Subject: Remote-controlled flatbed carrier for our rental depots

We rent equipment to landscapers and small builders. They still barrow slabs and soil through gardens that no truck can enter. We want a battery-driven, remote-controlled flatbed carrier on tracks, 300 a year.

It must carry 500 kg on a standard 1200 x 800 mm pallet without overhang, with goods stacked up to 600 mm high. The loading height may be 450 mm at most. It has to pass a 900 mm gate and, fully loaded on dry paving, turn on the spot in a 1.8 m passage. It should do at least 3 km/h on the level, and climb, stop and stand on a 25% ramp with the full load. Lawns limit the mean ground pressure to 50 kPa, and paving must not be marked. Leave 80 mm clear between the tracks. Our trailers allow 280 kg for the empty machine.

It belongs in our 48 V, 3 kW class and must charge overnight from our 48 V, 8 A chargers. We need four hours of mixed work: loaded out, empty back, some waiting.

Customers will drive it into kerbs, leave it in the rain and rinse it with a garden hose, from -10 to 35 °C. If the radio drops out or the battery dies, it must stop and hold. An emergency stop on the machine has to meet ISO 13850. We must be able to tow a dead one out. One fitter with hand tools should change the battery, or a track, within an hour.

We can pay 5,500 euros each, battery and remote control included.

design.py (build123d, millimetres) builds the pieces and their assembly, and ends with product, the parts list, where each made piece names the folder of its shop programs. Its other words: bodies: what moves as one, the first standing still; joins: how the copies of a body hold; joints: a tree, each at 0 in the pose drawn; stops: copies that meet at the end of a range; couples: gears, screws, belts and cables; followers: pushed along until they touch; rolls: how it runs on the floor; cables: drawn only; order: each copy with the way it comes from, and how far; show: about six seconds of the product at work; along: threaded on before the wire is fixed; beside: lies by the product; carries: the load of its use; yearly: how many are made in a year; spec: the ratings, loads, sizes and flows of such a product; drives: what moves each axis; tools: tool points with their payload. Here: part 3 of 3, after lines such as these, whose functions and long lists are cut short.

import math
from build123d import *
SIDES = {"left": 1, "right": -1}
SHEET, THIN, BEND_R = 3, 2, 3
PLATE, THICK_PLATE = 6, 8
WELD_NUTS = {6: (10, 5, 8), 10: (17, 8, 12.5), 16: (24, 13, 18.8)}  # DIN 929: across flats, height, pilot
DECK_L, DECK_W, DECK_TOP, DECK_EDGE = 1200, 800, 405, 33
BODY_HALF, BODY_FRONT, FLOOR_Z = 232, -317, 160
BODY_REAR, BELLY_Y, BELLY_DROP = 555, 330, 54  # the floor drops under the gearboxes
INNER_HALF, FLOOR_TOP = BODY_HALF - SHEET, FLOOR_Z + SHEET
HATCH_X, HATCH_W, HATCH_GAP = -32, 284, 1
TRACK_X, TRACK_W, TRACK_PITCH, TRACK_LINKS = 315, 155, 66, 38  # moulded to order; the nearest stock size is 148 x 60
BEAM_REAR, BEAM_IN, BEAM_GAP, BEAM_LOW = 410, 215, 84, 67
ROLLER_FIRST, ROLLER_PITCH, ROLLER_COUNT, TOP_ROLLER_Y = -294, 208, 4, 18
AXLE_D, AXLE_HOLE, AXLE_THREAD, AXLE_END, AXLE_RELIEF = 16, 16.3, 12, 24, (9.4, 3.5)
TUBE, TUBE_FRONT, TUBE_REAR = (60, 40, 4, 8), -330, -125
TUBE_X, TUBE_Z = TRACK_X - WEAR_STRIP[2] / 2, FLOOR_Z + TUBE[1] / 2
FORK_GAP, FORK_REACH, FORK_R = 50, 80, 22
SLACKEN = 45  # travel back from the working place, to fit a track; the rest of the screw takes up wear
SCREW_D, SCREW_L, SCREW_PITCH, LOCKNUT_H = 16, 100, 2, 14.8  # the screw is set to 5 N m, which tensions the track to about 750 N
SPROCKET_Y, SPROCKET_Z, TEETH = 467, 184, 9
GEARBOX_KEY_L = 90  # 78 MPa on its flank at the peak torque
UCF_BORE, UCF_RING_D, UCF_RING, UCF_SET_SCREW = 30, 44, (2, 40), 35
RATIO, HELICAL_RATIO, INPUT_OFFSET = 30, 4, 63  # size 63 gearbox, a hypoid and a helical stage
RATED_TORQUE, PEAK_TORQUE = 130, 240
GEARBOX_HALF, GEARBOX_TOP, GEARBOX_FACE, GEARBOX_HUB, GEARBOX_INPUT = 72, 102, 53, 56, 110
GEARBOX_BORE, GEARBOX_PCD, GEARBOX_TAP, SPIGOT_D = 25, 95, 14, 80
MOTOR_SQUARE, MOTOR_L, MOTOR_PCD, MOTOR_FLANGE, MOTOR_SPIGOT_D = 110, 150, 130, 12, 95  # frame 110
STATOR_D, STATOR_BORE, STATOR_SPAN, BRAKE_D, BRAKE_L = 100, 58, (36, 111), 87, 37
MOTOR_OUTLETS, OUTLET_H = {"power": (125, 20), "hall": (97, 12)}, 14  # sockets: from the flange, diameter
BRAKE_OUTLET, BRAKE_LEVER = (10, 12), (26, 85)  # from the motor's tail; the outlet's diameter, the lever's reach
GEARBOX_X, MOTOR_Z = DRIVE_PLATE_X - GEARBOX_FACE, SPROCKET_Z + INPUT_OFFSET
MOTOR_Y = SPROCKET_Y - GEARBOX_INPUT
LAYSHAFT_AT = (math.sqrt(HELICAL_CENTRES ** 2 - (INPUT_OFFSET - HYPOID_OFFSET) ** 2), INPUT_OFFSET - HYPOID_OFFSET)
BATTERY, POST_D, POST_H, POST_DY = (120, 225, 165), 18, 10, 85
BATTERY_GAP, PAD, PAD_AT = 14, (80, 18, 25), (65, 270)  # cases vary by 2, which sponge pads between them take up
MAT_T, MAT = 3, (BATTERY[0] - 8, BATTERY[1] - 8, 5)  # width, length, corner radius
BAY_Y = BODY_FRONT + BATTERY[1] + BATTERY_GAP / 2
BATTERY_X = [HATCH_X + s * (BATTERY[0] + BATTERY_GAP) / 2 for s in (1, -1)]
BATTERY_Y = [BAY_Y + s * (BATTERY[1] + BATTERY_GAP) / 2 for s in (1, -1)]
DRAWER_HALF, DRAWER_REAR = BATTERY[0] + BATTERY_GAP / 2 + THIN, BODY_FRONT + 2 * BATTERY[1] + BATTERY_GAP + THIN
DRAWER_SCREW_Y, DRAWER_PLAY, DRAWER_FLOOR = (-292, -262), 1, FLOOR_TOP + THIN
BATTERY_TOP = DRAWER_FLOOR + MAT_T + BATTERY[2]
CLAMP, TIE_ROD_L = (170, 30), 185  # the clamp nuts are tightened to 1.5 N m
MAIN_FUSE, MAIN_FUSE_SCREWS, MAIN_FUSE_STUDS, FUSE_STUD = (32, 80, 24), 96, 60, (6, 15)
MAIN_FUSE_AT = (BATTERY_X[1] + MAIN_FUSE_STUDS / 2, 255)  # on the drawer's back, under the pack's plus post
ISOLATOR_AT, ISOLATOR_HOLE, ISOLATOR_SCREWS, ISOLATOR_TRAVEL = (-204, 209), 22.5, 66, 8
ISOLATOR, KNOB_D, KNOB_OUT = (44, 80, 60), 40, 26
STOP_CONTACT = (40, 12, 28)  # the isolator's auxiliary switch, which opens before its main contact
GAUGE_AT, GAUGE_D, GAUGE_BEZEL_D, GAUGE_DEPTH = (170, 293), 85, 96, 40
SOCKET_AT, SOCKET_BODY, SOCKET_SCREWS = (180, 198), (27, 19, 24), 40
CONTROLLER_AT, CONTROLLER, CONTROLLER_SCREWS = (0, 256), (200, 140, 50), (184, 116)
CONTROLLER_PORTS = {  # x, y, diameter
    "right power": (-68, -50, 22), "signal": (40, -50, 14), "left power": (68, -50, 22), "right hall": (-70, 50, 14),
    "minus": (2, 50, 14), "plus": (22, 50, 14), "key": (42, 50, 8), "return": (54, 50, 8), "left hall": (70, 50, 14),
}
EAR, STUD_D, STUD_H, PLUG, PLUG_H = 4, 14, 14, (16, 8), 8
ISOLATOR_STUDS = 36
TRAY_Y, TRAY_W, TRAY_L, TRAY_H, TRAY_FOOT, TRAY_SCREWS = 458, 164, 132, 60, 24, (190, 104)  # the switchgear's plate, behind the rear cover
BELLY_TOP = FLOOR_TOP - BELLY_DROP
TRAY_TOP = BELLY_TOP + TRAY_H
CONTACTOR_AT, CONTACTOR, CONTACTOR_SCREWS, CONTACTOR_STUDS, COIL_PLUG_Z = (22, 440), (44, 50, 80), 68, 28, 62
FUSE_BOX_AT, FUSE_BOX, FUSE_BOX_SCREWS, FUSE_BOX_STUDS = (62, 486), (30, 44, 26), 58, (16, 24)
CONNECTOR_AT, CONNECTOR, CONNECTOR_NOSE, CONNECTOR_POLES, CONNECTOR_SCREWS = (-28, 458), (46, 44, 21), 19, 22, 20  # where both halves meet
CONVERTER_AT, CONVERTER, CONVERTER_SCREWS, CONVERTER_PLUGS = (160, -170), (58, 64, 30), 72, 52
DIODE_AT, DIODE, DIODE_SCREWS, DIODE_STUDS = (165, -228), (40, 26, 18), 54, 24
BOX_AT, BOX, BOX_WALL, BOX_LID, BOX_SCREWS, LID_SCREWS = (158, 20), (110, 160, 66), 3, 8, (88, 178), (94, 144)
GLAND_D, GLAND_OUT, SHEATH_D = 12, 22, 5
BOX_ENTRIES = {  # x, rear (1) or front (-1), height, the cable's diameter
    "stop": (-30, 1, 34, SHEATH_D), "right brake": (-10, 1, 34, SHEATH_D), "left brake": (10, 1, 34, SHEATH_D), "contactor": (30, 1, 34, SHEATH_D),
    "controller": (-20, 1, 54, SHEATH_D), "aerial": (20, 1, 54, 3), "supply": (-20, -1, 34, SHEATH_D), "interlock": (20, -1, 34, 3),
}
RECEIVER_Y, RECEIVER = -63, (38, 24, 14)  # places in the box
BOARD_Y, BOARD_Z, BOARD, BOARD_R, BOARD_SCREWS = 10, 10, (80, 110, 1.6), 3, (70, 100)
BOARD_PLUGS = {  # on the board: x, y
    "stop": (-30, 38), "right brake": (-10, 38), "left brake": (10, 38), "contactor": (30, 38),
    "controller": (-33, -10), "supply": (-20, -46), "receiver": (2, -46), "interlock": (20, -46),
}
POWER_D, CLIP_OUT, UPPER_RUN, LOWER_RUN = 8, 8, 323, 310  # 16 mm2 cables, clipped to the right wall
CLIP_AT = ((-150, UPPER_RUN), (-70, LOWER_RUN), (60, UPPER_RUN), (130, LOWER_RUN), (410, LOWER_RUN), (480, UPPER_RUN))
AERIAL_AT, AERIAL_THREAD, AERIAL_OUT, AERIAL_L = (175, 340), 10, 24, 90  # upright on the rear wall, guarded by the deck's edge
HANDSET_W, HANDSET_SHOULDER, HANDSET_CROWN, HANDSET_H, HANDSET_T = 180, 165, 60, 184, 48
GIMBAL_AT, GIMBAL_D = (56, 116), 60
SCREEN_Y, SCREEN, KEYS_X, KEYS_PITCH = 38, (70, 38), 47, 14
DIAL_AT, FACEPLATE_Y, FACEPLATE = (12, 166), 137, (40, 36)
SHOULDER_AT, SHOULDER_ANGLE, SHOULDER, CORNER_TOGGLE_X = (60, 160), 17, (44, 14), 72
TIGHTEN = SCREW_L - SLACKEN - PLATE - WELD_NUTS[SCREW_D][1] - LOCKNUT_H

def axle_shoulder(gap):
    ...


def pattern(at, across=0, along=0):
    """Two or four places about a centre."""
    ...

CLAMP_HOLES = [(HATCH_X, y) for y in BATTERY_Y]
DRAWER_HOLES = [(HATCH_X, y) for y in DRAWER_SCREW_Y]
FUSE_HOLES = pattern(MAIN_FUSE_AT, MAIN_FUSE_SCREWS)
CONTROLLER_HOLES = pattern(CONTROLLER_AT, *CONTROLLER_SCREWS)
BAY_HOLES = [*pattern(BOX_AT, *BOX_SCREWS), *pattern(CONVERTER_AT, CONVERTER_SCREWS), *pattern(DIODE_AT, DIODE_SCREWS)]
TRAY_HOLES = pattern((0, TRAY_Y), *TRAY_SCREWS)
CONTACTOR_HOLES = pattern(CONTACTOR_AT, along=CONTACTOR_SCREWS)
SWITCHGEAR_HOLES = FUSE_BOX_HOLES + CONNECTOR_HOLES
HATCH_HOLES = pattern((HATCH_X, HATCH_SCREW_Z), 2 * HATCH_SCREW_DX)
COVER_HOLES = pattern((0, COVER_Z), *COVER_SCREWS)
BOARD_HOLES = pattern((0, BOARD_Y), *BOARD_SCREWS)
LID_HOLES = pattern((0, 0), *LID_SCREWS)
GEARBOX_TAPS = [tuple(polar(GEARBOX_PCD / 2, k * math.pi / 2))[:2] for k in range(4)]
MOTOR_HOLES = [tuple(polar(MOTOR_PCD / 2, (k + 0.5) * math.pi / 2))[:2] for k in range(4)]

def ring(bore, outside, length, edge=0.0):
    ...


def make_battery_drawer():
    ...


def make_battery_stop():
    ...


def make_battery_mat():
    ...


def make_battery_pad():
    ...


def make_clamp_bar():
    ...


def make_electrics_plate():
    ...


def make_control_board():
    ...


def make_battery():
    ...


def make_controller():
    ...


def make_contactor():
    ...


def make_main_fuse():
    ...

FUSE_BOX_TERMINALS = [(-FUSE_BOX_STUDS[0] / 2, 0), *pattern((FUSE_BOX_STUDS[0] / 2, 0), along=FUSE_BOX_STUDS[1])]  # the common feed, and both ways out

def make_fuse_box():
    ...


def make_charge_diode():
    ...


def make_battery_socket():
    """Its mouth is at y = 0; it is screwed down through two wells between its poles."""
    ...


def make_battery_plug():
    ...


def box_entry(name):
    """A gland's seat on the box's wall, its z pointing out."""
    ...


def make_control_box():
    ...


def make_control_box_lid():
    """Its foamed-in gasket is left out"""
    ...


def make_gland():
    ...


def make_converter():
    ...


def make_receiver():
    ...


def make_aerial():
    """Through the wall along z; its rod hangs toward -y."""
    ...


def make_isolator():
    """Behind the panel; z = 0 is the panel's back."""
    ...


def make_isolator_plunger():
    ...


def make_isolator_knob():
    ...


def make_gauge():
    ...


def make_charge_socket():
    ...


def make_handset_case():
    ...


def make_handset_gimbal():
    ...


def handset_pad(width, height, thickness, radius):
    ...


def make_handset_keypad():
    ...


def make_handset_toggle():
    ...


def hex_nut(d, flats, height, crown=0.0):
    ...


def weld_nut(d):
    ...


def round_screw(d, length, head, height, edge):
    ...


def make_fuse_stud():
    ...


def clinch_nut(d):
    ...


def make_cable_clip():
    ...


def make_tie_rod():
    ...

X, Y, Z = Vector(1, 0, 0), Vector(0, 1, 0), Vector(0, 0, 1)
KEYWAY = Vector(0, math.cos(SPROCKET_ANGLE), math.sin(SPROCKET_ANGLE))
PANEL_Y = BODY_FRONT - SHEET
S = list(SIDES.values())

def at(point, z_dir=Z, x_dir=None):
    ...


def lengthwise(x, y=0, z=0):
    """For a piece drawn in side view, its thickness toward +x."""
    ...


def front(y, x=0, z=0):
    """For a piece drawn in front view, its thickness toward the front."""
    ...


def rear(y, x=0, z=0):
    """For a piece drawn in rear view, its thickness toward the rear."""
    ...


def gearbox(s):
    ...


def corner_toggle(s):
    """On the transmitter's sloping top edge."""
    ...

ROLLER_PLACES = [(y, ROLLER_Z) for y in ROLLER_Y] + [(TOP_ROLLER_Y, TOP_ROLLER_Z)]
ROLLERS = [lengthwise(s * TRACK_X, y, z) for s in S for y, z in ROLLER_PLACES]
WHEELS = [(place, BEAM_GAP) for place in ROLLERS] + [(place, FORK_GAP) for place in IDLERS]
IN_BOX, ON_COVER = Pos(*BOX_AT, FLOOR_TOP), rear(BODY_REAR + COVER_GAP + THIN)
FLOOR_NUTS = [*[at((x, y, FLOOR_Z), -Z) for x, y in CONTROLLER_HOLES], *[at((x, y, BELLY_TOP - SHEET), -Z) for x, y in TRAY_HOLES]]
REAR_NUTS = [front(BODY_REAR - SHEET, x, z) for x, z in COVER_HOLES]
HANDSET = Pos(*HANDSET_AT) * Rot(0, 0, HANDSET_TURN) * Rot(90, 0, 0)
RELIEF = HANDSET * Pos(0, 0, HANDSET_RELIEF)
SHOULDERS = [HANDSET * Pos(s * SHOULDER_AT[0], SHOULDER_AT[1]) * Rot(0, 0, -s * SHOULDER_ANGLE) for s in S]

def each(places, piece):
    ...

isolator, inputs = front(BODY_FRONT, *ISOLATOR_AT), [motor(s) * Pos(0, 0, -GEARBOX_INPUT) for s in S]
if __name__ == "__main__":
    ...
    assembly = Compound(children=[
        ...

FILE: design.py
        lengthwise(HATCH_X - PLATE / 2, DRAWER_REAR + DRAWER_PLAY, FLOOR_TOP) * make_battery_stop(),  # Battery stop-1
        Pos(HATCH_X, 0, FLOOR_TOP) * make_battery_drawer(),  # Battery drawer-1
        *each([Pos(x, y, DRAWER_FLOOR) for x, y in CLAMP_HOLES + DRAWER_HOLES], weld_nut(6)),  # Drawer nut
        *each([Pos(x, y, DRAWER_FLOOR) for x in BATTERY_X for y in BATTERY_Y], make_battery_mat()),  # Battery mat
        *each([Pos(x, y, DRAWER_FLOOR + MAT_T) for x in BATTERY_X for y in BATTERY_Y], make_battery()),  # Battery
        *each([Pos(HATCH_X, BAY_Y) * Rot(0, 0, angle) * Pos(PAD_AT[0], 0, PAD_AT[1]) for angle in (0, -90, 90, 180)], make_battery_pad()),  # Battery pad
        *each([Pos(x, y, BATTERY_TOP) for x, y in CLAMP_HOLES], make_clamp_bar()),  # Clamp bar
        *each([Pos(x, y, DRAWER_FLOOR - 1 + TIE_ROD_L) for x, y in CLAMP_HOLES], make_tie_rod()),  # Tie rod
        *each([Pos(x, y, DRAWER_FLOOR + WELD_NUTS[6][1]) for x, y in CLAMP_HOLES], hex_nut(6, 10, 5.2)),  # Jam nut
        *each([Pos(x, y, BATTERY_TOP + PLATE) for x, y in CLAMP_HOLES] + [rear(DRAWER_REAR + EAR, x, z) for x, z in FUSE_HOLES], hex_nut(6, 10, 5.2, 1.8)),  # Clamp nut
        *each([rear(DRAWER_REAR - THIN, x, z) for x, z in FUSE_HOLES], make_fuse_stud()),  # Fuse stud
        rear(DRAWER_REAR, *MAIN_FUSE_AT) * Rot(0, 0, 90) * make_main_fuse(),  # Main fuse-1

        Pos(*CONTROLLER_AT, FLOOR_TOP) * make_controller(),  # Controller-1
        Pos(0, TRAY_Y, BELLY_TOP) * make_electrics_plate(),  # Electrics plate-1
        Pos(*CONTACTOR_AT, TRAY_TOP) * make_contactor(),  # Contactor-1
        Pos(*FUSE_BOX_AT, TRAY_TOP) * make_fuse_box(),  # Fuse box-1
        Pos(*CONNECTOR_AT, TRAY_TOP) * make_battery_socket(),  # Battery socket-1
        Pos(*CONNECTOR_AT, TRAY_TOP) * make_battery_plug(),  # Battery plug-1
        Pos(*CONVERTER_AT, FLOOR_TOP) * make_converter(),  # Converter-1
        Pos(*DIODE_AT, FLOOR_TOP) * make_charge_diode(),  # Charge diode-1
        IN_BOX * make_control_box(),  # Control box-1
        IN_BOX * Pos(0, 0, BOX[2]) * make_control_box_lid(),  # Control box lid-1
        *each([IN_BOX * box_entry(name).location for name in BOX_ENTRIES], make_gland()),  # Gland
        IN_BOX * Pos(0, RECEIVER_Y, BOX_WALL) * make_receiver(),  # Receiver-1
        IN_BOX * Pos(0, BOARD_Y, BOARD_Z) * make_control_board(),  # Control board-1
        *each([Pos(x, y, z) for holes, z in ((CONTROLLER_HOLES, FLOOR_TOP + EAR), (TRAY_HOLES, BELLY_TOP + THIN), (CONTACTOR_HOLES, TRAY_TOP + EAR)) for x, y in holes], round_screw(6, 12, 10, 6, 0.5)),  # Screw M6
        *each([Pos(x, y, z + EAR) for holes, z in ((BAY_HOLES, FLOOR_TOP), (SWITCHGEAR_HOLES, TRAY_TOP)) for x, y in holes] + [IN_BOX * Pos(x, y, BOX[2] + EAR) for x, y in LID_HOLES], round_screw(4, 10, 8, 3.1, 1.6)),  # Screw M4
        *each([at((x, y, z), -Z) for holes, z in ((BAY_HOLES, FLOOR_Z), (SWITCHGEAR_HOLES, TRAY_TOP - THIN)) for x, y in holes], clinch_nut(4)),  # Clinch nut M4
        *each([front(PANEL_Y, x, z) for x, z in pattern(ISOLATOR_AT, along=ISOLATOR_SCREWS)], round_screw(4, 12, 8, 3.1, 1.6)),  # Isolator screw
        *each([lengthwise(-INNER_HALF, y, z) for y, z in CLIP_AT], make_cable_clip()),  # Cable clip
        *each([IN_BOX * Pos(x, y, BOARD_Z + BOARD[2]) for x, y in BOARD_HOLES] + [front(PANEL_Y - 3, x, z) for x, z in pattern(SOCKET_AT, SOCKET_SCREWS)], round_screw(3, 8, 5.6, 2.4, 1.2)),  # Screw M3
        rear(BODY_REAR, *AERIAL_AT) * make_aerial(),  # Aerial-1
        front(BODY_REAR - SHEET, *AERIAL_AT) * hex_nut(AERIAL_THREAD, 16, 5),  # Aerial nut-1
        isolator * make_isolator(),  # Isolator-1
        isolator * make_isolator_plunger(),  # Isolator plunger-1
        isolator * Pos(0, 0, KNOB_OUT) * make_isolator_knob(),  # Isolator knob-1
        front(PANEL_Y, *GAUGE_AT) * make_gauge(),  # Gauge-1
        front(BODY_FRONT + 10, *GAUGE_AT) * ring(GAUGE_D, GAUGE_BEZEL_D, 10),  # Gauge ring-1
        front(PANEL_Y, *SOCKET_AT) * make_charge_socket(),  # Charge socket-1

        HANDSET * make_handset_case(),  # Handset case-1
        *each([HANDSET * Pos(x, y) for x, y in pattern((0, GIMBAL_AT[1]), 2 * GIMBAL_AT[0])], make_handset_gimbal()),  # Handset gimbal
        RELIEF * Pos(0, SCREEN_Y, -3) * handset_pad(*SCREEN, 2, 1),  # Handset screen-1
        *each([RELIEF * Pos(x, y) for x, y in pattern((0, SCREEN_Y), 2 * KEYS_X)], make_handset_keypad()),  # Handset keypad
        *each([RELIEF * Pos(x, y) for x, y in pattern((0, DIAL_AT[1]), 2 * DIAL_AT[0])], ring(2, 13, 10, 0.8)),  # Handset dial
        RELIEF * Pos(0, FACEPLATE_Y) * handset_pad(*FACEPLATE, 1, 5),  # Handset faceplate-1
        *each(SHOULDERS, handset_pad(*SHOULDER, 1, 4)),  # Handset shoulder
        *each([place * Pos(0, 0, 1) for place in SHOULDERS] + [corner_toggle(s) for s in S], make_handset_toggle()),  # Handset toggle
        HANDSET * at((0, HANDSET_H, -HANDSET_T / 2), Y, X) * handset_pad(56, 24, 12, 8),  # Handset aerial-1
    ])


# ---------------------------------------------------------------- the product

RED, BLACK, ZINC, STEEL = "#d8101c paint", "black paint", "zinc steel", "mild steel S235"
GEARBOX_UNIT = "helical-hypoid gearbox size 63, 30:1, 200 N m continuous, 25 mm hollow output"
MOTOR_UNIT = "brushless motor 48 V 1500 W 3000 rpm, frame 110, with Hall sensors and 24 V 4 N m spring-applied brake with hand release"
UCF_UNIT = "flange bearing unit UCF206"
ISOLATOR_UNIT = "emergency stop battery disconnect switch 80 V 125 A, push-pull, with auxiliary break contact"
CONNECTOR_UNIT = "two-pole battery connector 120 A, plug and socket"

HANDSET_UNIT = "2.4 GHz seven-channel radio transmitter"


def named(name, *numbers):
    return [f"{name}-{n}" for n in numbers]


def span(name, count, group=1):
    """The copies of a piece that belong to the group-th of several equal sets."""
    return named(name, *range((group - 1) * count + 1, group * count + 1))


def split(name, *sets):
    """The copies of a piece, in as many lists as it has sets of places."""
    numbers = iter(range(1, sum(map(len, sets)) + 1))
    return [[f"{name}-{next(numbers)}" for _ in places] for places in sets]


def made(name, material=STEEL, finish=RED, **more):
    return {name: {"folder": name.lower().replace(" ", "_"), "material": material, "finish": finish, **more}}


def unit(name, material, finish, grams, **more):
    return {"bought": name, "material": material, "finish": finish, "grams": grams, **more}


def thread(d, pitch, start, end, male=False):
    return {"male": male, "d": d, "pitch": pitch, "from": list(start), "to": list(end)}


def axle_threads(gap):
    return [thread(AXLE_THREAD, 1.75, (0, 0, s * (axle_shoulder(gap) + AXLE_END)), (0, 0, s * (axle_shoulder(gap) + AXLE_RELIEF[1])), True) for s in S]


def put(*copies, way=None, travel=None, **more):
    return {"put": [c for some in copies for c in ([some] if isinstance(some, str) else some)],
            **({"from": list(way), "travel": travel} if way is not None else {}), **more}


def group(name, *steps):
    return {"group": name, "steps": list(steps)}


def welds(one, others):
    """MIG fillets, continuous round the body's floor and walls, stitched on the other long seams; the beads are left out"""
    return [[one, other, "weld"] for other in others]


pieces = {}
for title in ("Deck skin", "Deck rail", "Deck rib", "Outrigger", "Deck mount", "Lashing eye", "Floor", "Left wall", "Right wall", "Switch panel",
              "Meter panel", "Header", "Hatch frame", "Hatch sheet", "Cross member", "Beam plate", "Roller plate", "Gusset", "Roller post",
              "Tension tube", "Tube end", "Slider cap", "Wear strip", "Battery guide", "Battery stop", "Battery drawer", "Rear cover", "Tow eye"):
    pieces |= made(title)
for title in ("Slider", "Fork bridge", "Fork cheek", "Drive plate"):  # a fork takes 6 kN when its idler meets a kerb
    pieces |= made(title, "structural steel S355")
pieces |= made("Roller", "cast iron", BLACK) | made("Idler", "cast iron", BLACK)
pieces |= made("Sprocket", "alloy steel 42CrMo4", BLACK) | made("Drive shaft", "alloy steel 42CrMo4", "blackened steel")
pieces |= made("Roller axle", "steel C45", ZINC, threads=axle_threads(BEAM_GAP)) | made("Idler axle", "steel C45", ZINC, threads=axle_threads(FORK_GAP))
for title in ("Roller spacer", "Idler spacer", "Collar", "End washer"):
    pieces |= made(title, "free-cutting steel 11SMnPb30", ZINC)
pieces |= made("Clamp bar", finish=ZINC) | made("Electrics plate", finish=ZINC)
pieces |= made("Battery mat", "rubber EPDM", "black rubber") | made("Cover gasket", "rubber EPDM", "black rubber") | made("Control board", "FR4", "green")
pieces |= {name: {"bought": "BEARING 6204"} for name in ("Inner ring", "Outer ring")}  # 6204-2RS; balls and seals are left out
pieces |= {name: {"bought": standard, "finish": ZINC} for name, standard in {
    "Washer M10": "ISO7089 M10", "Bolt M10": "ISO4017 M10x25", "Deck bolt": "ISO4017 M10x20", "Hatch screw": "ISO7380 M6x12", "Clinch nut": "CLINCH M6",
    "Locknut": f"ISO4032 M{SCREW_D}", "Tension screw": f"ISO4017 M{SCREW_D}x{SCREW_L}",
    "Axle nut": f"ISO7040 M{AXLE_THREAD}", "Set screw": "ISO4026 M6x8", "Gearbox screw": "ISO10642 M8x20", "Motor screw": "ISO4762 M8x25",
    "Tie rod": f"ROD M6x{TIE_ROD_L}", "Clamp nut": "ISO7040 M6", "Jam nut": "ISO4032 M6", "Screw M6": "ISO4762 M6x12", "Screw M4": "ISO7045 M4x10", "Screw M3": "ISO7045 M3x8",
    "Clinch nut M4": "CLINCH M4", "Isolator screw": "ISO7045 M4x12", "Fuse stud": "STUD M6x15", "Aerial nut": f"ISO4035 M{AERIAL_THREAD}x1"}.items()}
pieces |= {
    "Gland": {"bought": f"GLAND M{GLAND_D}", "finish": "grey plastic"},
    "Drawer nut": unit("weld nut DIN 929 M6", STEEL, RED, 3, threads=[thread(6, 1, (0, 0, -1.2), (0, 0, WELD_NUTS[6][1]))]),
    "Mount nut": unit("weld nut DIN 929 M10", STEEL, RED, 10, threads=[thread(10, 1.5, (0, 0, -1.2), (0, 0, WELD_NUTS[10][1]))]),
    "Tension nut": unit("weld nut DIN 929 M16", STEEL, RED, 29, threads=[thread(SCREW_D, SCREW_PITCH, (0, 0, -1.2), (0, 0, WELD_NUTS[SCREW_D][1]))]),
    "Blanking plug": unit("rubber blanking plug for a 40 mm hole", "rubber EPDM", "black rubber", 6),
    "Axle washer": unit("hardened heavy washer DIN 6340 M12", "steel C45", ZINC, 32),
    "Flange washer": unit("heavy washer DIN 7349 M10", "steel", ZINC, 12),
    "Deck seal": unit("self-adhesive EPDM sponge strip 15 x 9", "foam", "black rubber", 9),
    "Hatch seal": unit("self-adhesive EPDM sponge strip 6 x 3", "foam", "black rubber", 2),
    "Battery pad": unit("self-adhesive EPDM sponge pad 80 x 25 x 18", "foam", "black rubber", 6),
    "Vent": unit("snap-in louvred filter vent IP55 for a 92 mm square cut-out", "ABS V0", "black plastic", 55),
    "Deck shim": unit("shim ring DIN 988 12 x 18 x 1", "steel", "steel", 1),
    "Lock washer": unit("wedge-lock washer pair DIN 25201 M10", "steel C45", ZINC, 2),
    "Cable clip": unit("self-adhesive clip for 8 mm cable", "PA6", "black plastic", 2),
    "Circlip": unit("internal circlip DIN 472 47 x 1.75", "spring steel", "blackened steel", 7, flexible=True),
    "Gearbox key": unit(f"parallel key DIN 6885 A 8 x 7 x {GEARBOX_KEY_L}", "steel C45", "steel", 38),
    "Motor key": unit("parallel key DIN 6885 A 6 x 6 x 28", "steel C45", "steel", 8),
    "Track": unit("endless track 155 x 66 x 38 of non-marking rubber with steel cords and bars, made to order", "rubber", "grey rubber", 14000),
    "Bearing housing": unit(UCF_UNIT, "cast iron", "dark grey paint", 850),
    "Bearing insert": unit(UCF_UNIT, "bearing steel 100Cr6", "steel", 250, threads=[thread(6, 1, (UCF_RING_D / 2, 0, UCF_SET_SCREW), (UCF_BORE / 2, 0, UCF_SET_SCREW))]),
    "Gearbox case": unit(GEARBOX_UNIT, "aluminium A380", "#7f93a8 paint", 2900, threads=[
        *[thread(8, 1.25, (x, y, s * GEARBOX_FACE), (x, y, s * (GEARBOX_FACE - GEARBOX_TAP))) for s in S for x, y in GEARBOX_TAPS],
        *[thread(8, 1.25, (-GEARBOX_INPUT, INPUT_OFFSET + u, v), (GEARBOX_TAP - GEARBOX_INPUT, INPUT_OFFSET + u, v)) for u, v in MOTOR_HOLES]]),
    "Output wheel": unit(GEARBOX_UNIT, "case-hardening steel 16MnCr5", "steel", 1700),
    "Layshaft": unit(GEARBOX_UNIT, "case-hardening steel 16MnCr5", "steel", 410),
    "Input pinion": unit(GEARBOX_UNIT, "case-hardening steel 16MnCr5", "steel", 430),
    "Output bearing": unit(GEARBOX_UNIT, "bearing steel 100Cr6", "steel", 240),
    "Output seal": unit(GEARBOX_UNIT, "rubber NBR", "black rubber", 15),
    "Layshaft bearing": unit(GEARBOX_UNIT, "bearing steel 100Cr6", "steel", 30),
    "Input bearing": unit(GEARBOX_UNIT, "bearing steel 100Cr6", "steel", 115),
    "Motor case": unit(MOTOR_UNIT, "aluminium 6063-T6", BLACK, 1150),
    "Motor stator": unit(MOTOR_UNIT, "electrical steel M400-50A", "copper", 2700),
    "Motor rotor": unit(MOTOR_UNIT, "steel C45", "steel", 1700),
    "Motor bearing": unit(MOTOR_UNIT, "bearing steel 100Cr6", "steel", 105),
    "Hall board": unit(MOTOR_UNIT, "FR4", "green", 10),
    "Brake magnet": unit(MOTOR_UNIT, "steel", ZINC, 650),
    "Brake disc": unit(MOTOR_UNIT, "steel", "dark grey paint", 100),
    "Battery": unit("lithium iron phosphate battery 12.8 V 60 Ah 100 A, 120 x 225 x 165, with management for four in series", "ABS", "#2f6b45 plastic", 7000),
    "Controller": unit("two-channel brushless motor controller 48 V, 2 x 70 A peak, IP54", "aluminium 6063-T6", "aluminium", 1500),
    "Contactor": unit("sealed DC contactor 80 V 100 A, 24 V coil", "PA6-GF30 V0", "black plastic", 400),
    "Main fuse": unit("ANL fuse 80 V 100 A in covered holder", "PA6-GF30 V0", "dark grey plastic", 120),
    "Battery socket": unit(CONNECTOR_UNIT, "PC V0", "grey plastic", 70),
    "Battery plug": unit(CONNECTOR_UNIT, "PC V0", "grey plastic", 70),
    "Fuse box": unit("sealed two-way blade fuse box with a common feed and 80 V 10 A fuses", "PA6-GF30 V0", "black plastic", 45),
    "Charge diode": unit("potted blocking diode 100 V 20 A", "aluminium A380", "aluminium", 45),
    "Control box": unit("flanged enclosure IP66 160 x 110 x 74, drilled for eight M12 glands", "PC V0", "grey plastic", 200, threads=[
        *[thread(3, 0.5, (x, y, BOARD_Z), (x, y, BOX_WALL - 0.5)) for x, y in BOARD_HOLES],
        *[thread(4, 0.7, (x, y, BOX[2]), (x, y, BOX[2] - 12)) for x, y in LID_HOLES],
        *[thread(GLAND_D, 1.5, box_entry(name).origin, box_entry(name).offset(-BOX_WALL).origin) for name in BOX_ENTRIES]]),
    "Control box lid": unit("enclosure lid 160 x 110 with foamed-in gasket", "PC V0", "grey plastic", 72),
    "Converter": unit("potted DC-DC converter 48 V to 24 V 5 A", "aluminium A380", "aluminium", 220),
    "Receiver": unit("2.4 GHz seven-channel radio receiver 5 V with preset failsafe", "ABS", "black plastic", 12),
    "Aerial": unit("2.4 GHz right-angle panel antenna with coaxial lead", "ABS", "black plastic", 18, threads=[thread(AERIAL_THREAD, 1, (0, 0, 0), (0, 0, -10), True)]),
    "Isolator": unit(ISOLATOR_UNIT, "PA6-GF30 V0", "black plastic", 350, threads=[thread(4, 0.7, (x, y, 0), (x, y, -10)) for x, y in pattern((0, 0), along=ISOLATOR_SCREWS)]),
    "Isolator plunger": unit(ISOLATOR_UNIT, "steel", ZINC, 60, threads=[thread(8, 1.25, (0, 0, KNOB_OUT), (0, 0, KNOB_OUT + 10), True)]),
    "Isolator knob": unit("mushroom knob 40 mm, M8", "PA6", "#e0283c plastic", 18, threads=[thread(8, 1.25, (0, 0, 0), (0, 0, 12))]),
    "Gauge": unit("battery gauge 48 V for lithium iron phosphate, 85 mm", "ABS", "dark grey plastic", 150, threads=[thread(GAUGE_D, 2, (0, 0, -2), (0, 0, -GAUGE_DEPTH), True)]),
    "Gauge ring": unit("gauge ring nut M85 x 2", "PA6", "black plastic", 18, threads=[thread(GAUGE_D, 2, (0, 0, 0), (0, 0, 10))]),
    "Charge socket": unit("three-pin charging socket 60 V 10 A", "PA6 V0", "black plastic", 14),
    "Handset case": unit(HANDSET_UNIT, "ABS", "white plastic", 420),
    "Handset gimbal": unit(HANDSET_UNIT, "ABS", "black plastic", 40),
    "Handset screen": unit(HANDSET_UNIT, "PC", "#7c8784 plastic", 15),
    "Handset keypad": unit(HANDSET_UNIT, "ABS", "#3f8fc0 plastic", 3),
    "Handset dial": unit(HANDSET_UNIT, "ABS", "black plastic", 2),
    "Handset faceplate": unit(HANDSET_UNIT, "PC", "#3c4c64 plastic", 2),
    "Handset shoulder": unit(HANDSET_UNIT, "ABS", "#3c4c64 plastic", 1),
    "Handset toggle": unit(HANDSET_UNIT, "steel", "chrome", 4),
    "Handset aerial": unit(HANDSET_UNIT, "ABS", "#2c3648 plastic", 10),
}

bodies, joints, couples, followers, stops, drives, joins = {"frame": []}, [], [], [], [], [], []
PER_SIDE = len(ROLLER_PLACES)
WHEEL_NAMES = [*[f"roller {k + 1}" for k in range(ROLLER_COUNT)], "top roller"]


def wheel_copy(kind, w):
    """The wheel, axle or spacer of the w-th wheel: rollers first, then idlers."""
    if w <= len(ROLLERS):
        return f"Roller{kind}-{w}"
    return f"Idler{kind}-{w - len(ROLLERS)}"


def wheel_group(w):
    """A wheel with its bearings, built on the bench."""
    ends = list(zip((X, -X), (2 * w - 1, 2 * w)))
    bearings = [put(f"Outer ring-{n}", f"Inner ring-{n}", way=way, travel=25) for way, n in ends]
    return group(f"wheel {w}", put(wheel_copy("", w)), *[put(f"Circlip-{n}", way=way, travel=25) for way, n in ends],
                 bearings[0], put(wheel_copy(" spacer", w), way=-X, travel=90), bearings[1],
                 *[put(f"Collar-{n}", way=way, travel=10) for way, n in ends])


def wheel_fitting(w, s, way):
    ends = list(zip((X, -X), (2 * w - 1, 2 * w)))
    steps = [wheel_group(w), put(f"@wheel {w}", way=way, travel=120), put(wheel_copy(" axle", w), way=X * s, travel=150)]
    for end, n in ends:
        through_wall = way == Z and end.X != s
        steps += [put(f"Axle washer-{n}", way=end, travel=28),
                  put(f"Axle nut-{n}", path=[list(end * 80), [0, 0, 180]]) if through_wall else put(f"Axle nut-{n}", way=end, travel=28)]
    return steps


for w in range(1, len(WHEELS) + 1):
    joins += [[wheel_copy("", w), f"{name}-{n}", how] for n in (2 * w - 1, 2 * w) for name, how in (("Outer ring", "press"), ("Circlip", "snap"))]
    joins += [[wheel_copy(" spacer", w), collar, "press"] for collar in span("Collar", 2, w)]

beam_steps, wall_steps, gear_steps, drive_steps, track_steps = [], [], [], [], []
for n, (side, s) in enumerate(SIDES.items(), 1):
    idler, wall, track = len(ROLLERS) + n, f"{side.title()} wall-1", f"Track-{n}"
    rollers = range((n - 1) * PER_SIDE + 1, n * PER_SIDE + 1)
    sprocket, layshaft, rotor, fork, screw, locknut = (f"{side} {what}" for what in ("sprocket", "layshaft", "motor", "tensioner", "tension screw", "locknut"))
    screw_axis = {"at": [s * TUBE_X, TUBE_REAR + PLATE, TUBE_Z], "axis": [0, 1, 0]}

    bodies[sprocket] = [*[f"{name}-{n}" for name in ("Sprocket", "Drive shaft", "Gearbox key", "Bearing insert", "Set screw", "Output wheel")],
                        *span("End washer", 2, n), *span("Lock washer", 2, n), *span("Bolt M10", 2, 4 + n)]
    bodies[layshaft] = [f"Layshaft-{n}"]
    bodies[rotor] = [f"{name}-{n}" for name in ("Motor rotor", "Input pinion", "Motor key", "Brake disc")]
    bodies[fork] = [*[f"{name}-{n}" for name in ("Slider", "Slider cap", "Fork bridge", "Idler axle", "Idler spacer")], *span("Fork cheek", 2, n), *span("Wear strip", 3, n),
                    *[c for name in ("Inner ring", "Collar", "Axle washer", "Axle nut") for c in span(name, 2, idler)]]
    bodies[screw], bodies[locknut] = [f"Tension screw-{n}"], [f"Locknut-{n}"]
    joints += [
        {"name": sprocket, "type": "hinge", "on": "frame", "moves": sprocket, "at": [s * TRACK_X, SPROCKET_Y, SPROCKET_Z], "axis": [1, 0, 0]},
        {"name": layshaft, "type": "hinge", "on": "frame", "moves": layshaft, "at": list((gearbox(s) * Pos(*LAYSHAFT_AT)).position), "axis": [1, 0, 0]},
        {"name": rotor, "type": "hinge", "on": "frame", "moves": rotor, "at": [s * GEARBOX_X, MOTOR_Y, MOTOR_Z], "axis": [0, 1, 0]},
        {"name": screw, "type": "screw", "on": "frame", "moves": screw, **screw_axis, "pitch": SCREW_PITCH,
         "range": [-TIGHTEN * 360 / SCREW_PITCH, SLACKEN * 360 / SCREW_PITCH], "after": {locknut: TIGHTEN * 360 / SCREW_PITCH}, "holds_by": [f"Locknut-{n}", f"Tension nut-{n}"]},
        {"name": locknut, "type": "screw", "on": screw, "moves": locknut, **screw_axis, "pitch": SCREW_PITCH, "range": [0, TIGHTEN * 360 / SCREW_PITCH]},
        {"name": fork, "type": "slide", "on": "frame", "moves": fork, **screw_axis, "range": [-TIGHTEN, SLACKEN]},
    ]
    # The track's tension, not a spring, keeps the fork on its screw; past the fork's stop the screw turns out idle until the top roller meets it
    followers.append({"joint": fork, "between": [f"Slider cap-{n}", f"Tension screw-{n}"], "toward": 1})
    stops.append({"joint": fork, "at": SLACKEN, "between": [f"Slider cap-{n}", f"Tube end-{n}"]})
    couples += [{"follows": layshaft, "drive": sprocket, "ratio": -HELICAL_RATIO, "between": [f"Layshaft-{n}", f"Output wheel-{n}"], "unit": True},
                {"follows": rotor, "drive": layshaft, "ratio": RATIO / HELICAL_RATIO, "between": [f"Input pinion-{n}", f"Layshaft-{n}"], "unit": True}]
    drives.append({"joint": sprocket, "by": [f"Motor stator-{n}", f"Motor rotor-{n}"], "rated": RATED_TORQUE, "peak": PEAK_TORQUE, "speed": 600, "brake": True})
    for w, name in (*zip(rollers, WHEEL_NAMES), (idler, "idler")):
        wheel = f"{side} {name}"
        bodies[wheel] = [wheel_copy("", w), *span("Outer ring", 2, w), *span("Circlip", 2, w)]
        joints.append({"name": wheel, "type": "hinge", "on": fork if w == idler else "frame", "moves": wheel, "at": list(WHEELS[w - 1][0].position), "axis": [1, 0, 0]})
        couples.append({"follows": wheel, "drive": sprocket, "between": [wheel_copy("", w), f"Sprocket-{n}"], "belt": track})

    outer_plate, inner_plate = span("Roller plate", 2, n)
    joins += welds(f"Beam plate-{n}", [outer_plate, inner_plate, *span("Gusset", 3, n), *span("Roller post", 2, n), f"Tension tube-{n}", wall])
    joins += welds(outer_plate, span("Gusset", 3, n)) + welds(inner_plate, span("Cross member", 2))
    joins += welds(f"Tube end-{n}", [f"Tension tube-{n}", f"Tension nut-{n}"]) + welds(f"Slider-{n}", [f"Slider cap-{n}", f"Fork bridge-{n}", *span("Wear strip", 3, n)])
    joins += welds(f"Fork bridge-{n}", span("Fork cheek", 2, n)) + welds(wall, ["Floor-1", f"Drive plate-{n}", *span("Mount nut", 2, n)])
    joins.append([wall, f"Blanking plug-{n}", "snap"])
    joins += welds(f"Deck rail-{n}", ["Deck skin-1", *span("Deck rib", 3), *span("Outrigger", 3, n), *span("Deck mount", 2, n)])

    beam_steps += [
        group(f"{side} beam", put(f"Beam plate-{n}"), put(outer_plate, inner_plate, way=-Z, travel=30), put(span("Gusset", 3, n), way=X * s, travel=40),
              put(f"Tension tube-{n}", way=Z, travel=30), put(f"Tube end-{n}", way=Y, travel=30), put(f"Tension nut-{n}", way=Y, travel=30),
              put(span("Roller post", 2, n), way=Z, travel=30)),
        put(f"@{side} beam", way=X * s, travel=80)]
    wall_steps += [
        group(f"{side} wall", put(wall), put(f"Drive plate-{n}", span("Mount nut", 2, n), way=-X * s, travel=30)),
        put(f"@{side} wall", way=Z, travel=280)]
    gear_steps += [
        group(f"{side} fork", put(f"Fork bridge-{n}"), put(span("Fork cheek", 2, n), way=-Y, travel=30), put(f"Slider-{n}", way=Y, travel=30),
              put(f"Slider cap-{n}", way=Y, travel=30), put(span("Wear strip", 3, n)[:2], way=-Z, travel=10), put(span("Wear strip", 3, n)[2], way=-X * s, travel=10)),
        put(f"@{side} fork", way=-Y, travel=170),
        group(f"{side} tension screw", put(f"Tension screw-{n}"), put(f"Locknut-{n}", way=-Y, travel=95)),
        put(f"@{side} tension screw", way=Y, travel=85),
        *wheel_fitting(idler, s, -Y),
        *wheel_fitting(rollers[-1], s, Z), put(f"Blanking plug-{n}", way=-X * s, travel=20)]
    drive_steps += [
        group(f"{side} motor", put([f"{name}-{n}" for name in ("Motor case", "Motor stator", "Motor rotor", "Hall board", "Brake magnet", "Brake disc")], span("Motor bearing", 2, n)),
              put(f"Motor key-{n}", way=X, travel=15)),
        group(f"{side} geared motor", put([f"{name}-{n}" for name in ("Gearbox case", "Output wheel", "Layshaft", "Input pinion")],
                                          *[span(name, 2, n) for name in ("Output bearing", "Output seal", "Layshaft bearing", "Input bearing")]),
              put(f"@{side} motor", way=-Y, travel=50), put(span("Motor screw", 4, n), way=-Y, travel=30)),
        put(f"@{side} geared motor", path=[[-s * 25, 0, 0], [0, 0, 280]]),
        put(span("Gearbox screw", 4, n), way=X * s, travel=30),
        group(f"{side} shaft", put(f"Drive shaft-{n}"), put(f"Bearing housing-{n}", f"Bearing insert-{n}", way=-X * s, travel=160),
              put(f"Set screw-{n}", f"Gearbox key-{n}", way=KEYWAY, travel=20)),
        put(f"@{side} shaft", way=X * s, travel=280),
        put(span("Flange washer", 4, n), way=X * s, travel=15), put(span("Bolt M10", 4, n), way=X * s, travel=30),
        put(f"Sprocket-{n}", path=[[s * 31, 0, 0], [0, 150, 0]])]
    track_steps += [
        *[put(copy, way=X * s, travel=30) for copy in (f"End washer-{2 * n - 1}", f"Lock washer-{2 * n - 1}", f"Bolt M10-{7 + 2 * n}")],
        put(f"End washer-{2 * n}", path=[[-s * 10, 0, 0], [0, 0, 220]]), *[put(copy, way=-X * s, travel=30) for copy in (f"Lock washer-{2 * n}", f"Bolt M10-{8 + 2 * n}")],
        *[step for w in rollers[:-1] for step in wheel_fitting(w, s, -Z)],
        put(track, in_place="wound")]  # the endless track is levered on from the side, with its idler drawn back

bodies["isolator"] = ["Isolator plunger-1", "Isolator knob-1"]
joints.append({"name": "isolator", "type": "slide", "on": "frame", "moves": "isolator", "at": [ISOLATOR_AT[0], BODY_FRONT, ISOLATOR_AT[1]],
               "axis": [0, 1, 0], "range": [0, ISOLATOR_TRAVEL], "holds_by": ["Isolator plunger-1", "Isolator-1"]})  # its detent and contacts are left out
stops += [{"joint": "isolator", "at": end, "between": ["Isolator plunger-1", "Isolator-1"]} for end in (0, ISOLATOR_TRAVEL)]
in_floor, in_rear, in_header, in_plate = split("Clinch nut", FLOOR_NUTS, REAR_NUTS, HATCH_HOLES, CONTACTOR_HOLES)
small_in_floor, small_in_plate = split("Clinch nut M4", BAY_HOLES, SWITCHGEAR_HOLES)
hatch_screws, drawer_screws, cover_screws = split("Hatch screw", HATCH_HOLES, DRAWER_HOLES, COVER_HOLES)
controller_screws, plate_screws, contactor_screws = split("Screw M6", CONTROLLER_HOLES, TRAY_HOLES, CONTACTOR_HOLES)
bay_screws, switchgear_screws, lid_screws = split("Screw M4", BAY_HOLES, SWITCHGEAR_HOLES, LID_HOLES)
clamp_nuts, fuse_nuts = split("Clamp nut", CLAMP_HOLES, FUSE_HOLES)
rear_glands, front_glands = [[f"Gland-{n}" for n, entry in enumerate(BOX_ENTRIES.values(), 1) if entry[1] == end] for end in S]
HANDSET_PARTS = ["Handset case-1", "Handset screen-1", "Handset aerial-1", *span("Handset gimbal", 2), *span("Handset keypad", 2),
                 "Handset faceplate-1", *span("Handset shoulder", 2), *span("Handset dial", 2), *span("Handset toggle", 4)]
joins += welds("Deck skin-1", [*span("Deck rib", 3), *span("Outrigger", 6), *span("Lashing eye", 4)])
joins += welds("Hatch sheet-1", ["Hatch frame-1", "Battery drawer-1"]) + welds("Battery drawer-1", span("Drawer nut", 4))
joins += welds("Floor-1", [*span("Cross member", 2), *span("Battery guide", 2), "Battery stop-1", "Tow eye-1", "Header-1"])
joins += welds("Switch panel-1", ["Right wall-1", "Floor-1", "Header-1"]) + welds("Meter panel-1", ["Left wall-1", "Floor-1", "Header-1"])
joins += [[sheet, insert, "press"] for sheet, inserts in (("Floor-1", in_floor + in_rear + small_in_floor), ("Header-1", in_header), ("Electrics plate-1", in_plate + small_in_plate),
                                                          ("Battery drawer-1", span("Fuse stud", 2))) for insert in inserts]
joins += [["Rear cover-1", vent, "snap"] for vent in span("Vent", 2)]
joins += [["Control box-1", "Receiver-1", "glue"], ["Hatch frame-1", "Hatch seal-1", "glue"], *[["Deck skin-1", seal, "glue"] for seal in span("Deck seal", 2)],
          *[["Battery drawer-1", mat, "glue"] for mat in span("Battery mat", 4)], *[[f"Battery-{n}", f"Battery pad-{n}", "glue"] for n in range(1, 5)],
          *[["Right wall-1", clip, "glue"] for clip in span("Cable clip", len(CLIP_AT))]]
# Every screw that has no locknut or lock washer goes in with medium threadlocker, which the joins leave out

order = [
    put(span("Cross member", 2)), *beam_steps,
    group("floor", put("Floor-1"), put(in_floor, small_in_floor, "Tow eye-1", way=-Z, travel=15), put(in_rear, way=-Y, travel=15),
          put(span("Battery guide", 2), "Battery stop-1", way=Z, travel=30)),
    put("@floor", way=Z, travel=100), *wall_steps,
    put("Switch panel-1", "Meter panel-1", way=-Y, travel=40),
    group("header", put("Header-1"), put(in_header, way=Y, travel=30)), put("@header", way=Z, travel=240),
    *gear_steps, *drive_steps,
    group("electrics plate", put("Electrics plate-1"), put(in_plate, small_in_plate, way=-Z, travel=20)),
    put("@electrics plate", way=Z, travel=300), put(plate_screws, way=Z, travel=30),
    *track_steps,
    put("Controller-1", "Contactor-1", "Fuse box-1", way=Z, travel=240), put("Battery socket-1", "Battery plug-1", way=Z, travel=240),
    group("control box", put("Control box-1"), put("Control board-1", "Receiver-1", way=Z, travel=70), put(span("Screw M3", 4), way=Z, travel=20),
          put(rear_glands, way=Y, travel=20), put(front_glands, way=-Y, travel=20),
          put("Control box lid-1", way=Z, travel=20), put(lid_screws, way=Z, travel=20)),
    put("@control box", path=[[0, 0, 30], [-15, 0, 0], [0, 0, 220]]), put("Converter-1", "Charge diode-1", way=Z, travel=240),
    put(controller_screws, contactor_screws, bay_screws, switchgear_screws, way=Z, travel=30),
    put("Isolator-1", "Isolator plunger-1", path=[[0, 70, 0], [0, 0, 40], [60, 0, 0], [0, 0, 200]]), put(span("Isolator screw", 2), way=-Y, travel=20),
    put("Isolator knob-1", "Gauge-1", "Charge socket-1", way=-Y, travel=50), put("Gauge ring-1", path=[[0, 55, 0], [-20, 0, 0], [0, 0, 160]]),
    put(named("Screw M3", 5, 6), way=-Y, travel=20), put("Aerial-1", way=Y, travel=30), put("Aerial nut-1", path=[[0, -20, 0], [0, 0, 70]]),
    put(span("Cable clip", len(CLIP_AT)), path=[[0, 0, 3], [28, 0, 0], [0, 0, 120]]),
    group("deck", put("Deck skin-1"), put(span("Deck rail", 2), way=-Z, travel=50), put(span("Deck rib", 3), span("Outrigger", 6), span("Deck mount", 4), span("Lashing eye", 4), way=-Z, travel=50),
          put(span("Deck seal", 2), way=-Z, travel=50)),
    put("@deck", way=Z, travel=100),
    *[put(span("Deck shim", 2, n), path=[[0, 40, 0], [s * 200, 0, 0]]) for n, s in enumerate(S, 1)],
    *[put(span(name, 2, n), way=X * s, travel=40) for n, s in enumerate(S, 1) for name in ("Washer M10", "Deck bolt")],
    # The pack slides in and out under the deck, from a trolley; the rear cover opens on its plug, both small fuses and the brakes' hand releases
    group("drawer", put("Battery drawer-1"), put(span("Drawer nut", 4), way=Z, travel=30), put(span("Fuse stud", 2), way=-Y, travel=30),
          put("Hatch sheet-1", way=-Y, travel=20), put("Hatch frame-1", way=-Y, travel=20), put("Hatch seal-1", way=Y, travel=20),
          put(span("Battery mat", 4), span("Tie rod", 2), way=Z, travel=220), put(span("Jam nut", 2), way=Z, travel=220),
          *[step for n, way in enumerate((-Y, -X, X, Y), 1) for step in (
              group(f"block {n}", put(f"Battery-{n}"), put(f"Battery pad-{n}", way=way, travel=20)), put(f"@block {n}", way=Z, travel=220))],
          put(span("Clamp bar", 2), way=Z, travel=50), put(clamp_nuts, way=Z, travel=40), put("Main fuse-1", way=Y, travel=30), put(fuse_nuts, way=Y, travel=30)),
    put("@drawer", way=-Y, travel=520), put(hatch_screws, way=-Y, travel=20), put(drawer_screws, way=-Z, travel=20),
    group("rear cover", put("Rear cover-1"), put(span("Vent", 2), way=Y, travel=20)),
    put("Cover gasket-1", way=Y, travel=20), put("@rear cover", way=Y, travel=30), put(cover_screws, way=Y, travel=20),
    put(HANDSET_PARTS, way=Z, travel=50),
]


def lead(d, colour, *corners):
    """A cable in the body, through square-cut corners that are each rounded to a little over three diameters."""
    points = [Vector(p) for p in corners]
    ways = [(b - a).normalized() for a, b in zip(points, points[1:])]
    through = [(points[0], ways[0])]
    for corner, a, b in zip(points[1:], ways, ways[1:]):
        setback = 3.3 * d * math.tan(math.radians(a.get_angle(b)) / 2)
        through += [(corner - a * setback, a), (corner + b * setback, b)]
    return {"d": d, "finish": f"{colour} plastic", "through": [["frame", list(p), list(way)] for p, way in through + [(points[-1], ways[-1])]]}


def arch(start, end, height, *between):
    """Corners that rise from one terminal, cross at a height, and come down on the other."""
    return [start, *[(p[0], p[1], height) for p in (tuple(start), *between, tuple(end))], end]


def port(name):
    x, y, _ = CONTROLLER_PORTS[name]
    return Vector(CONTROLLER_AT[0] + x, CONTROLLER_AT[1] + y, FLOOR_TOP + CONTROLLER[2] + STUD_H)


def in_box(x, y, z):
    return Vector(BOX_AT[0] + x, BOX_AT[1] + y, FLOOR_TOP + z)


def board_plug(name):
    x, y = BOARD_PLUGS[name]
    return in_box(x, BOARD_Y + y, BOARD_Z + BOARD[2])


def gland(name, out=GLAND_OUT + 20):
    """On a gland's axis, so far outside the box's wall; its cable turns at the usual distance."""
    return in_box(*box_entry(name).offset(out).origin)


def from_board(name, colour, *corners):
    """A sheathed cable from its plug on the board, out through its gland, and on."""
    plug, inside = board_plug(name), gland(name, -25)
    turn = [inside] if plug.X != inside.X else []
    return lead(BOX_ENTRIES[name][3], colour, plug, (plug.X, plug.Y, inside.Z), *turn, gland(name), *corners)


def over(start, end, height):
    """An arch from a corner that the cable has already reached."""
    return arch(start, end, height)[1:]


def link(a, b):
    way = (b - a).normalized() * POST_D / 2
    return a + way, b - way


def wire(colour, *corners):
    return lead(3, colour, *corners)  # 1.5 mm2


def loom(colour, start, top, down_at, height, end, end_top):
    """A wire from the rear of the body: down to the floor, along the foot of the left wall, and up to its terminal."""
    rear_turn, front_turn = [(FLOOR_LANE, y, FLOOR_TOP + height) for y in (down_at[1], end.Y + height - 3)]
    return wire(colour, *arch(start, (*down_at, FLOOR_TOP + height), top), rear_turn, *arch(front_turn, end, end_top))


# Battery posts in the order of the series string, from minus to plus
POSTS = [Vector(x, y + s * way * POST_DY, BATTERY_TOP + POST_H / 2 + 0.5)
         for x, s in zip(BATTERY_X, S) for y in BATTERY_Y[::s] for way in (1, -1)]
FUSE_IN, FUSE_OUT = [Vector(x, DRAWER_REAR + MAIN_FUSE[2] + STUD_H, z) for x, z in pattern(MAIN_FUSE_AT, MAIN_FUSE_STUDS)]
PLUG_PLUS, SOCKET_PLUS, PLUG_MINUS, SOCKET_MINUS = [Vector(x, y, TRAY_TOP + CONNECTOR[2] / 2) for x, y in pattern(CONNECTOR_AT, CONNECTOR_POLES, 2 * CONNECTOR[1])]
CONTACTOR_OUT, CONTACTOR_IN = [Vector(x, y, TRAY_TOP + CONTACTOR[2] + STUD_H) for x, y in pattern(CONTACTOR_AT, along=CONTACTOR_STUDS)]
ISOLATOR_OUT, ISOLATOR_IN = [Vector(x, BODY_FRONT + ISOLATOR[2] + STUD_H, z) for x, z in pattern(ISOLATOR_AT, along=ISOLATOR_STUDS)]
STOP_PINS = Vector(ISOLATOR_AT[0] + 14, BODY_FRONT + ISOLATOR[2], ISOLATOR_AT[1] + (ISOLATOR[1] + STOP_CONTACT[1]) / 2)
FEED, AUX_OUT, CHARGE_IN = [Vector(FUSE_BOX_AT[0] + x, FUSE_BOX_AT[1] + y, TRAY_TOP + FUSE_BOX[2] + PLUG_H) for x, y in FUSE_BOX_TERMINALS]
CONVERTER_IN, CONVERTER_OUT = [Vector(x, y, FLOOR_TOP + CONVERTER[2] + PLUG_H) for x, y in pattern(CONVERTER_AT, along=CONVERTER_PLUGS)]
ANODE, CATHODE = [Vector(x, y, FLOOR_TOP + DIODE[2] + PLUG_H) for x, y in pattern(DIODE_AT, DIODE_STUDS)]
COIL = Vector(CONTACTOR_AT[0] + CONTACTOR[0] / 2 + 3, CONTACTOR_AT[1], TRAY_TOP + COIL_PLUG_Z)
GAUGE_PLUG = Vector(GAUGE_AT[0], PANEL_Y + GAUGE_DEPTH + PLUG_H, GAUGE_AT[1])
SOCKET_PINS = Vector(SOCKET_AT[0], PANEL_Y + SOCKET_BODY[2], SOCKET_AT[1])
AERIAL_PIN, RECEIVER_PIN = Vector(AERIAL_AT[0], BODY_REAR - 10, AERIAL_AT[1]), in_box(RECEIVER[0] / 2, RECEIVER_Y, BOX_WALL + RECEIVER[2] / 2)
BRAKES = {side: Vector(s * GEARBOX_X, MOTOR_Y - MOTOR_L - BRAKE_OUTLET[0], MOTOR_Z - BRAKE_D / 2 - PLUG_H) for side, s in SIDES.items()}
WALL_LANE, FLOOR_LANE, LOW = CLIP_OUT - INNER_HALF, INNER_HALF - 5, FLOOR_TOP + 5
STOP_LANE, BRAKE_LANE, BEHIND = DRAWER_REAR + 24, DRAWER_REAR + 31, SOCKET_PLUS.Y + 30  # across the floor behind the drawer; behind the battery socket

# Rails, and what hangs on them
# 48 V, 100 A: four 12.8 V lithium blocks in series -> 100 A fuse on the drawer -> battery plug -> mushroom isolator -> contactor -> controller -> battery plug, all 16 mm2.
# 48 V, 70 A peak a side: controller -> each motor by 3 x 6 mm2; its Hall sensors return by a five-core lead, on the controller's 5 V.
#   The controller draws 100 A at most from the pack, and cools into the floor.
# 48 V, 10 A: contactor's input -> 85 mm of 6 mm2 -> fuse box -> converter, gauge and the controller's key input, which precharges it; 1.5 mm2.
#   Charging, with the isolator pulled out: socket -> blocking diode, so that its pins are dead -> second fuse of the fuse box.
#   The charger's plug bridges the socket's third pin to minus, which disarms the board.
# 24 V, 5 A: converter -> control board -> its guard switch -> the isolator's auxiliary contact -> left and right brake (0.85 A each)
#   and contactor coil (0.4 A), a MOSFET each; 2 x 0.75 mm2. The stop button thus opens the battery's lead and all three coils, whatever the motors feed back.
#   The guard switch opens them too: on the handset's stop toggle, on loss of radio, with the charger plugged in, or if the main processor hangs.
# 5 V, 0.5 A: control board -> receiver, which returns both sticks and the stop toggle by the same five-core lead; the aerial reaches it by coaxial lead.
#   The board commands the controller over a four-core serial and enable lead.
# Heat: loaded, motors, gearboxes, controller and coils lose a mean 235 W; walls, floor and vents shed 8.4 W/K, and the bay warms 19 K in one charge. No fan.
# No cable crosses the batteries. Thin wires lie in a loom on stick-on tie bases; ties, lugs, boots and plug shells are left out
cables = [
    *[lead(POWER_D, "black", *link(POSTS[k], POSTS[k + 1])) for k in (1, 3, 5)],
    lead(POWER_D, "red", POSTS[-1] + Y * POST_D / 2, (FUSE_IN.X, FUSE_IN.Y - STUD_H / 2, POSTS[-1].Z), FUSE_IN + (0, -STUD_H / 2, STUD_D / 2)),
    lead(POWER_D, "red", FUSE_OUT, (FUSE_OUT.X, PLUG_PLUS.Y - 60, FUSE_OUT.Z), PLUG_PLUS - Y * 60, PLUG_PLUS),
    lead(POWER_D, "black", POSTS[0] + Y * POST_D / 2, (POSTS[0].X, FUSE_OUT.Y, POSTS[0].Z), *[(PLUG_MINUS.X, y, FUSE_OUT.Z) for y in (FUSE_OUT.Y, PLUG_MINUS.Y - 60)],
         PLUG_MINUS - Y * 60, PLUG_MINUS),
    lead(POWER_D, "red", SOCKET_PLUS, (SOCKET_PLUS.X, BEHIND, SOCKET_PLUS.Z), (SOCKET_PLUS.X, BEHIND, UPPER_RUN), (WALL_LANE, BEHIND, UPPER_RUN),
         (WALL_LANE, ISOLATOR_IN.Y + 45, UPPER_RUN), ISOLATOR_IN + Y * 45, ISOLATOR_IN),
    lead(POWER_D, "red", ISOLATOR_OUT, ISOLATOR_OUT + Y * 110, (WALL_LANE, ISOLATOR_OUT.Y + 110, LOWER_RUN), (WALL_LANE, CONTACTOR_IN.Y, LOWER_RUN),
         (CONTACTOR_IN.X, CONTACTOR_IN.Y, LOWER_RUN), CONTACTOR_IN),
    lead(POWER_D, "red", *arch(CONTACTOR_OUT, port("plus"), 295)),
    lead(POWER_D, "black", SOCKET_MINUS, *arch((SOCKET_MINUS.X, BEHIND, SOCKET_MINUS.Z), port("minus"), 290)),
    *[lead(d, colour, *arch((s * GEARBOX_X, MOTOR_Y - MOTOR_OUTLETS[kind][0], MOTOR_Z + MOTOR_SQUARE / 2 + OUTLET_H), port(f"{side} {kind}"), height))
      for side, s in SIDES.items() for kind, d, colour, height in (("power", 13, "orange", 362), ("hall", 5, "grey", 336))],
    lead(5, "red", CONTACTOR_IN + Vector(1, 1, 0).normalized() * STUD_D / 2 - Z * STUD_H / 2, (FEED.X, FEED.Y, CONTACTOR_IN.Z - STUD_H / 2), FEED),
    wire("red", *arch(AUX_OUT + Y * 3, port("key"), 246)),
    loom("red", CHARGE_IN, 226, (102, 380), 3, CATHODE, 205),
    loom("red", AUX_OUT - Y * 3, 216, (96, 374), 11, CONVERTER_IN + X * 8, 234),
    loom("black", port("return"), 246, (106, 340), 19, CONVERTER_IN + X * 15, 222),
    *[wire(colour, start, (start.X, start.Y, GAUGE_PLUG.Z), GAUGE_PLUG + (pin, 25, 0), GAUGE_PLUG + X * pin)
      for colour, start, pin in (("red", CONVERTER_IN - X * 16, -10), ("black", CONVERTER_IN - X * 10, 10))],
    wire("red", SOCKET_PINS + (-7, 0, -2), *arch(SOCKET_PINS + (-7, 30, -2), ANODE, 218)),
    wire("black", SOCKET_PINS + (7, 0, -2), *arch(SOCKET_PINS + (7, 30, -2), CONVERTER_IN - X * 2, 222)),
    from_board("interlock", "blue", *over(gland("interlock"), SOCKET_PINS + (0, 13, 2), 245), SOCKET_PINS + Z * 2),

    from_board("supply", "grey", *over(gland("supply"), CONVERTER_OUT - X * 14, 232)),
    from_board("controller", "grey", *over(gland("controller"), port("signal"), 262)),
    from_board("stop", "yellow", (gland("stop").X - 25, STOP_LANE, LOW), (STOP_PINS.X, STOP_LANE, LOW), (STOP_PINS.X, STOP_PINS.Y + 35, LOW), STOP_PINS + Y * 35, STOP_PINS),
    from_board("right brake", "grey", (gland("right brake").X - 25, BRAKE_LANE, LOW), (-120, BRAKE_LANE, LOW), (BRAKES["right"].X, BRAKES["right"].Y, LOW), BRAKES["right"]),
    from_board("left brake", "grey", (BRAKES["left"].X, BRAKES["left"].Y - 27, LOW), (BRAKES["left"].X, BRAKES["left"].Y, LOW), BRAKES["left"]),
    from_board("contactor", "grey", *[(gland("contactor").X, y, LOW + 4) for y in (175, 300)], (80, 350, LOW + 4), COIL + X * 28, COIL),
    lead(4, "grey", *arch(in_box(0, RECEIVER_Y, BOX_WALL + RECEIVER[2] + PLUG_H), board_plug("receiver"), 207)),
    lead(3, "black", RECEIVER_PIN, RECEIVER_PIN + X * 23, *[(RECEIVER_PIN.X + 23, y, gland("aerial").Z) for y in (RECEIVER_PIN.Y, BOX_AT[1])], gland("aerial", -40), gland("aerial"),
         *[(-WALL_LANE, y, UPPER_RUN) for y in (gland("aerial").Y, SPROCKET_Y)], AERIAL_PIN - Y * 25, AERIAL_PIN),
]


def drive(left, right, seconds):
    return {"move": {"roll": (left + right) / 2 * TEETH * TRACK_PITCH, "left sprocket": 360 * left, "right sprocket": 360 * right}, "seconds": seconds}


product = {
    "name": "Remote-controlled tracked flatbed carrier",
    "yearly": 300,
    "pieces": pieces, "bodies": bodies, "joins": joins, "joints": joints, "stops": stops, "couples": couples, "followers": followers,
    "drives": drives, "cables": cables, "order": order,
    "rolls": {"along": [0, -1, 0], "wheels": []},
    "tools": [{"on": "Deck skin-1", "at": [0, 0, DECK_TOP], "payload_kg": 500}],
    "carries": [{"on": ["Deck skin-1"], "newtons": 4900}],
    "beside": HANDSET_PARTS,
    "show": [drive(1, 1, 2.0), drive(1.5, 0.5, 1.2), drive(1, 1, 1.2), drive(0, 0, 2.0)],
    "spec": {"grams": 224100, "size": [DECK_L, DECK_W, DECK_TOP], "volts": 48, "watts": 3000, "run_hours": 4,
             "loads": [{"joint": f"{side} sprocket", "newton_metres": PEAK_TORQUE} for side in SIDES]},
}
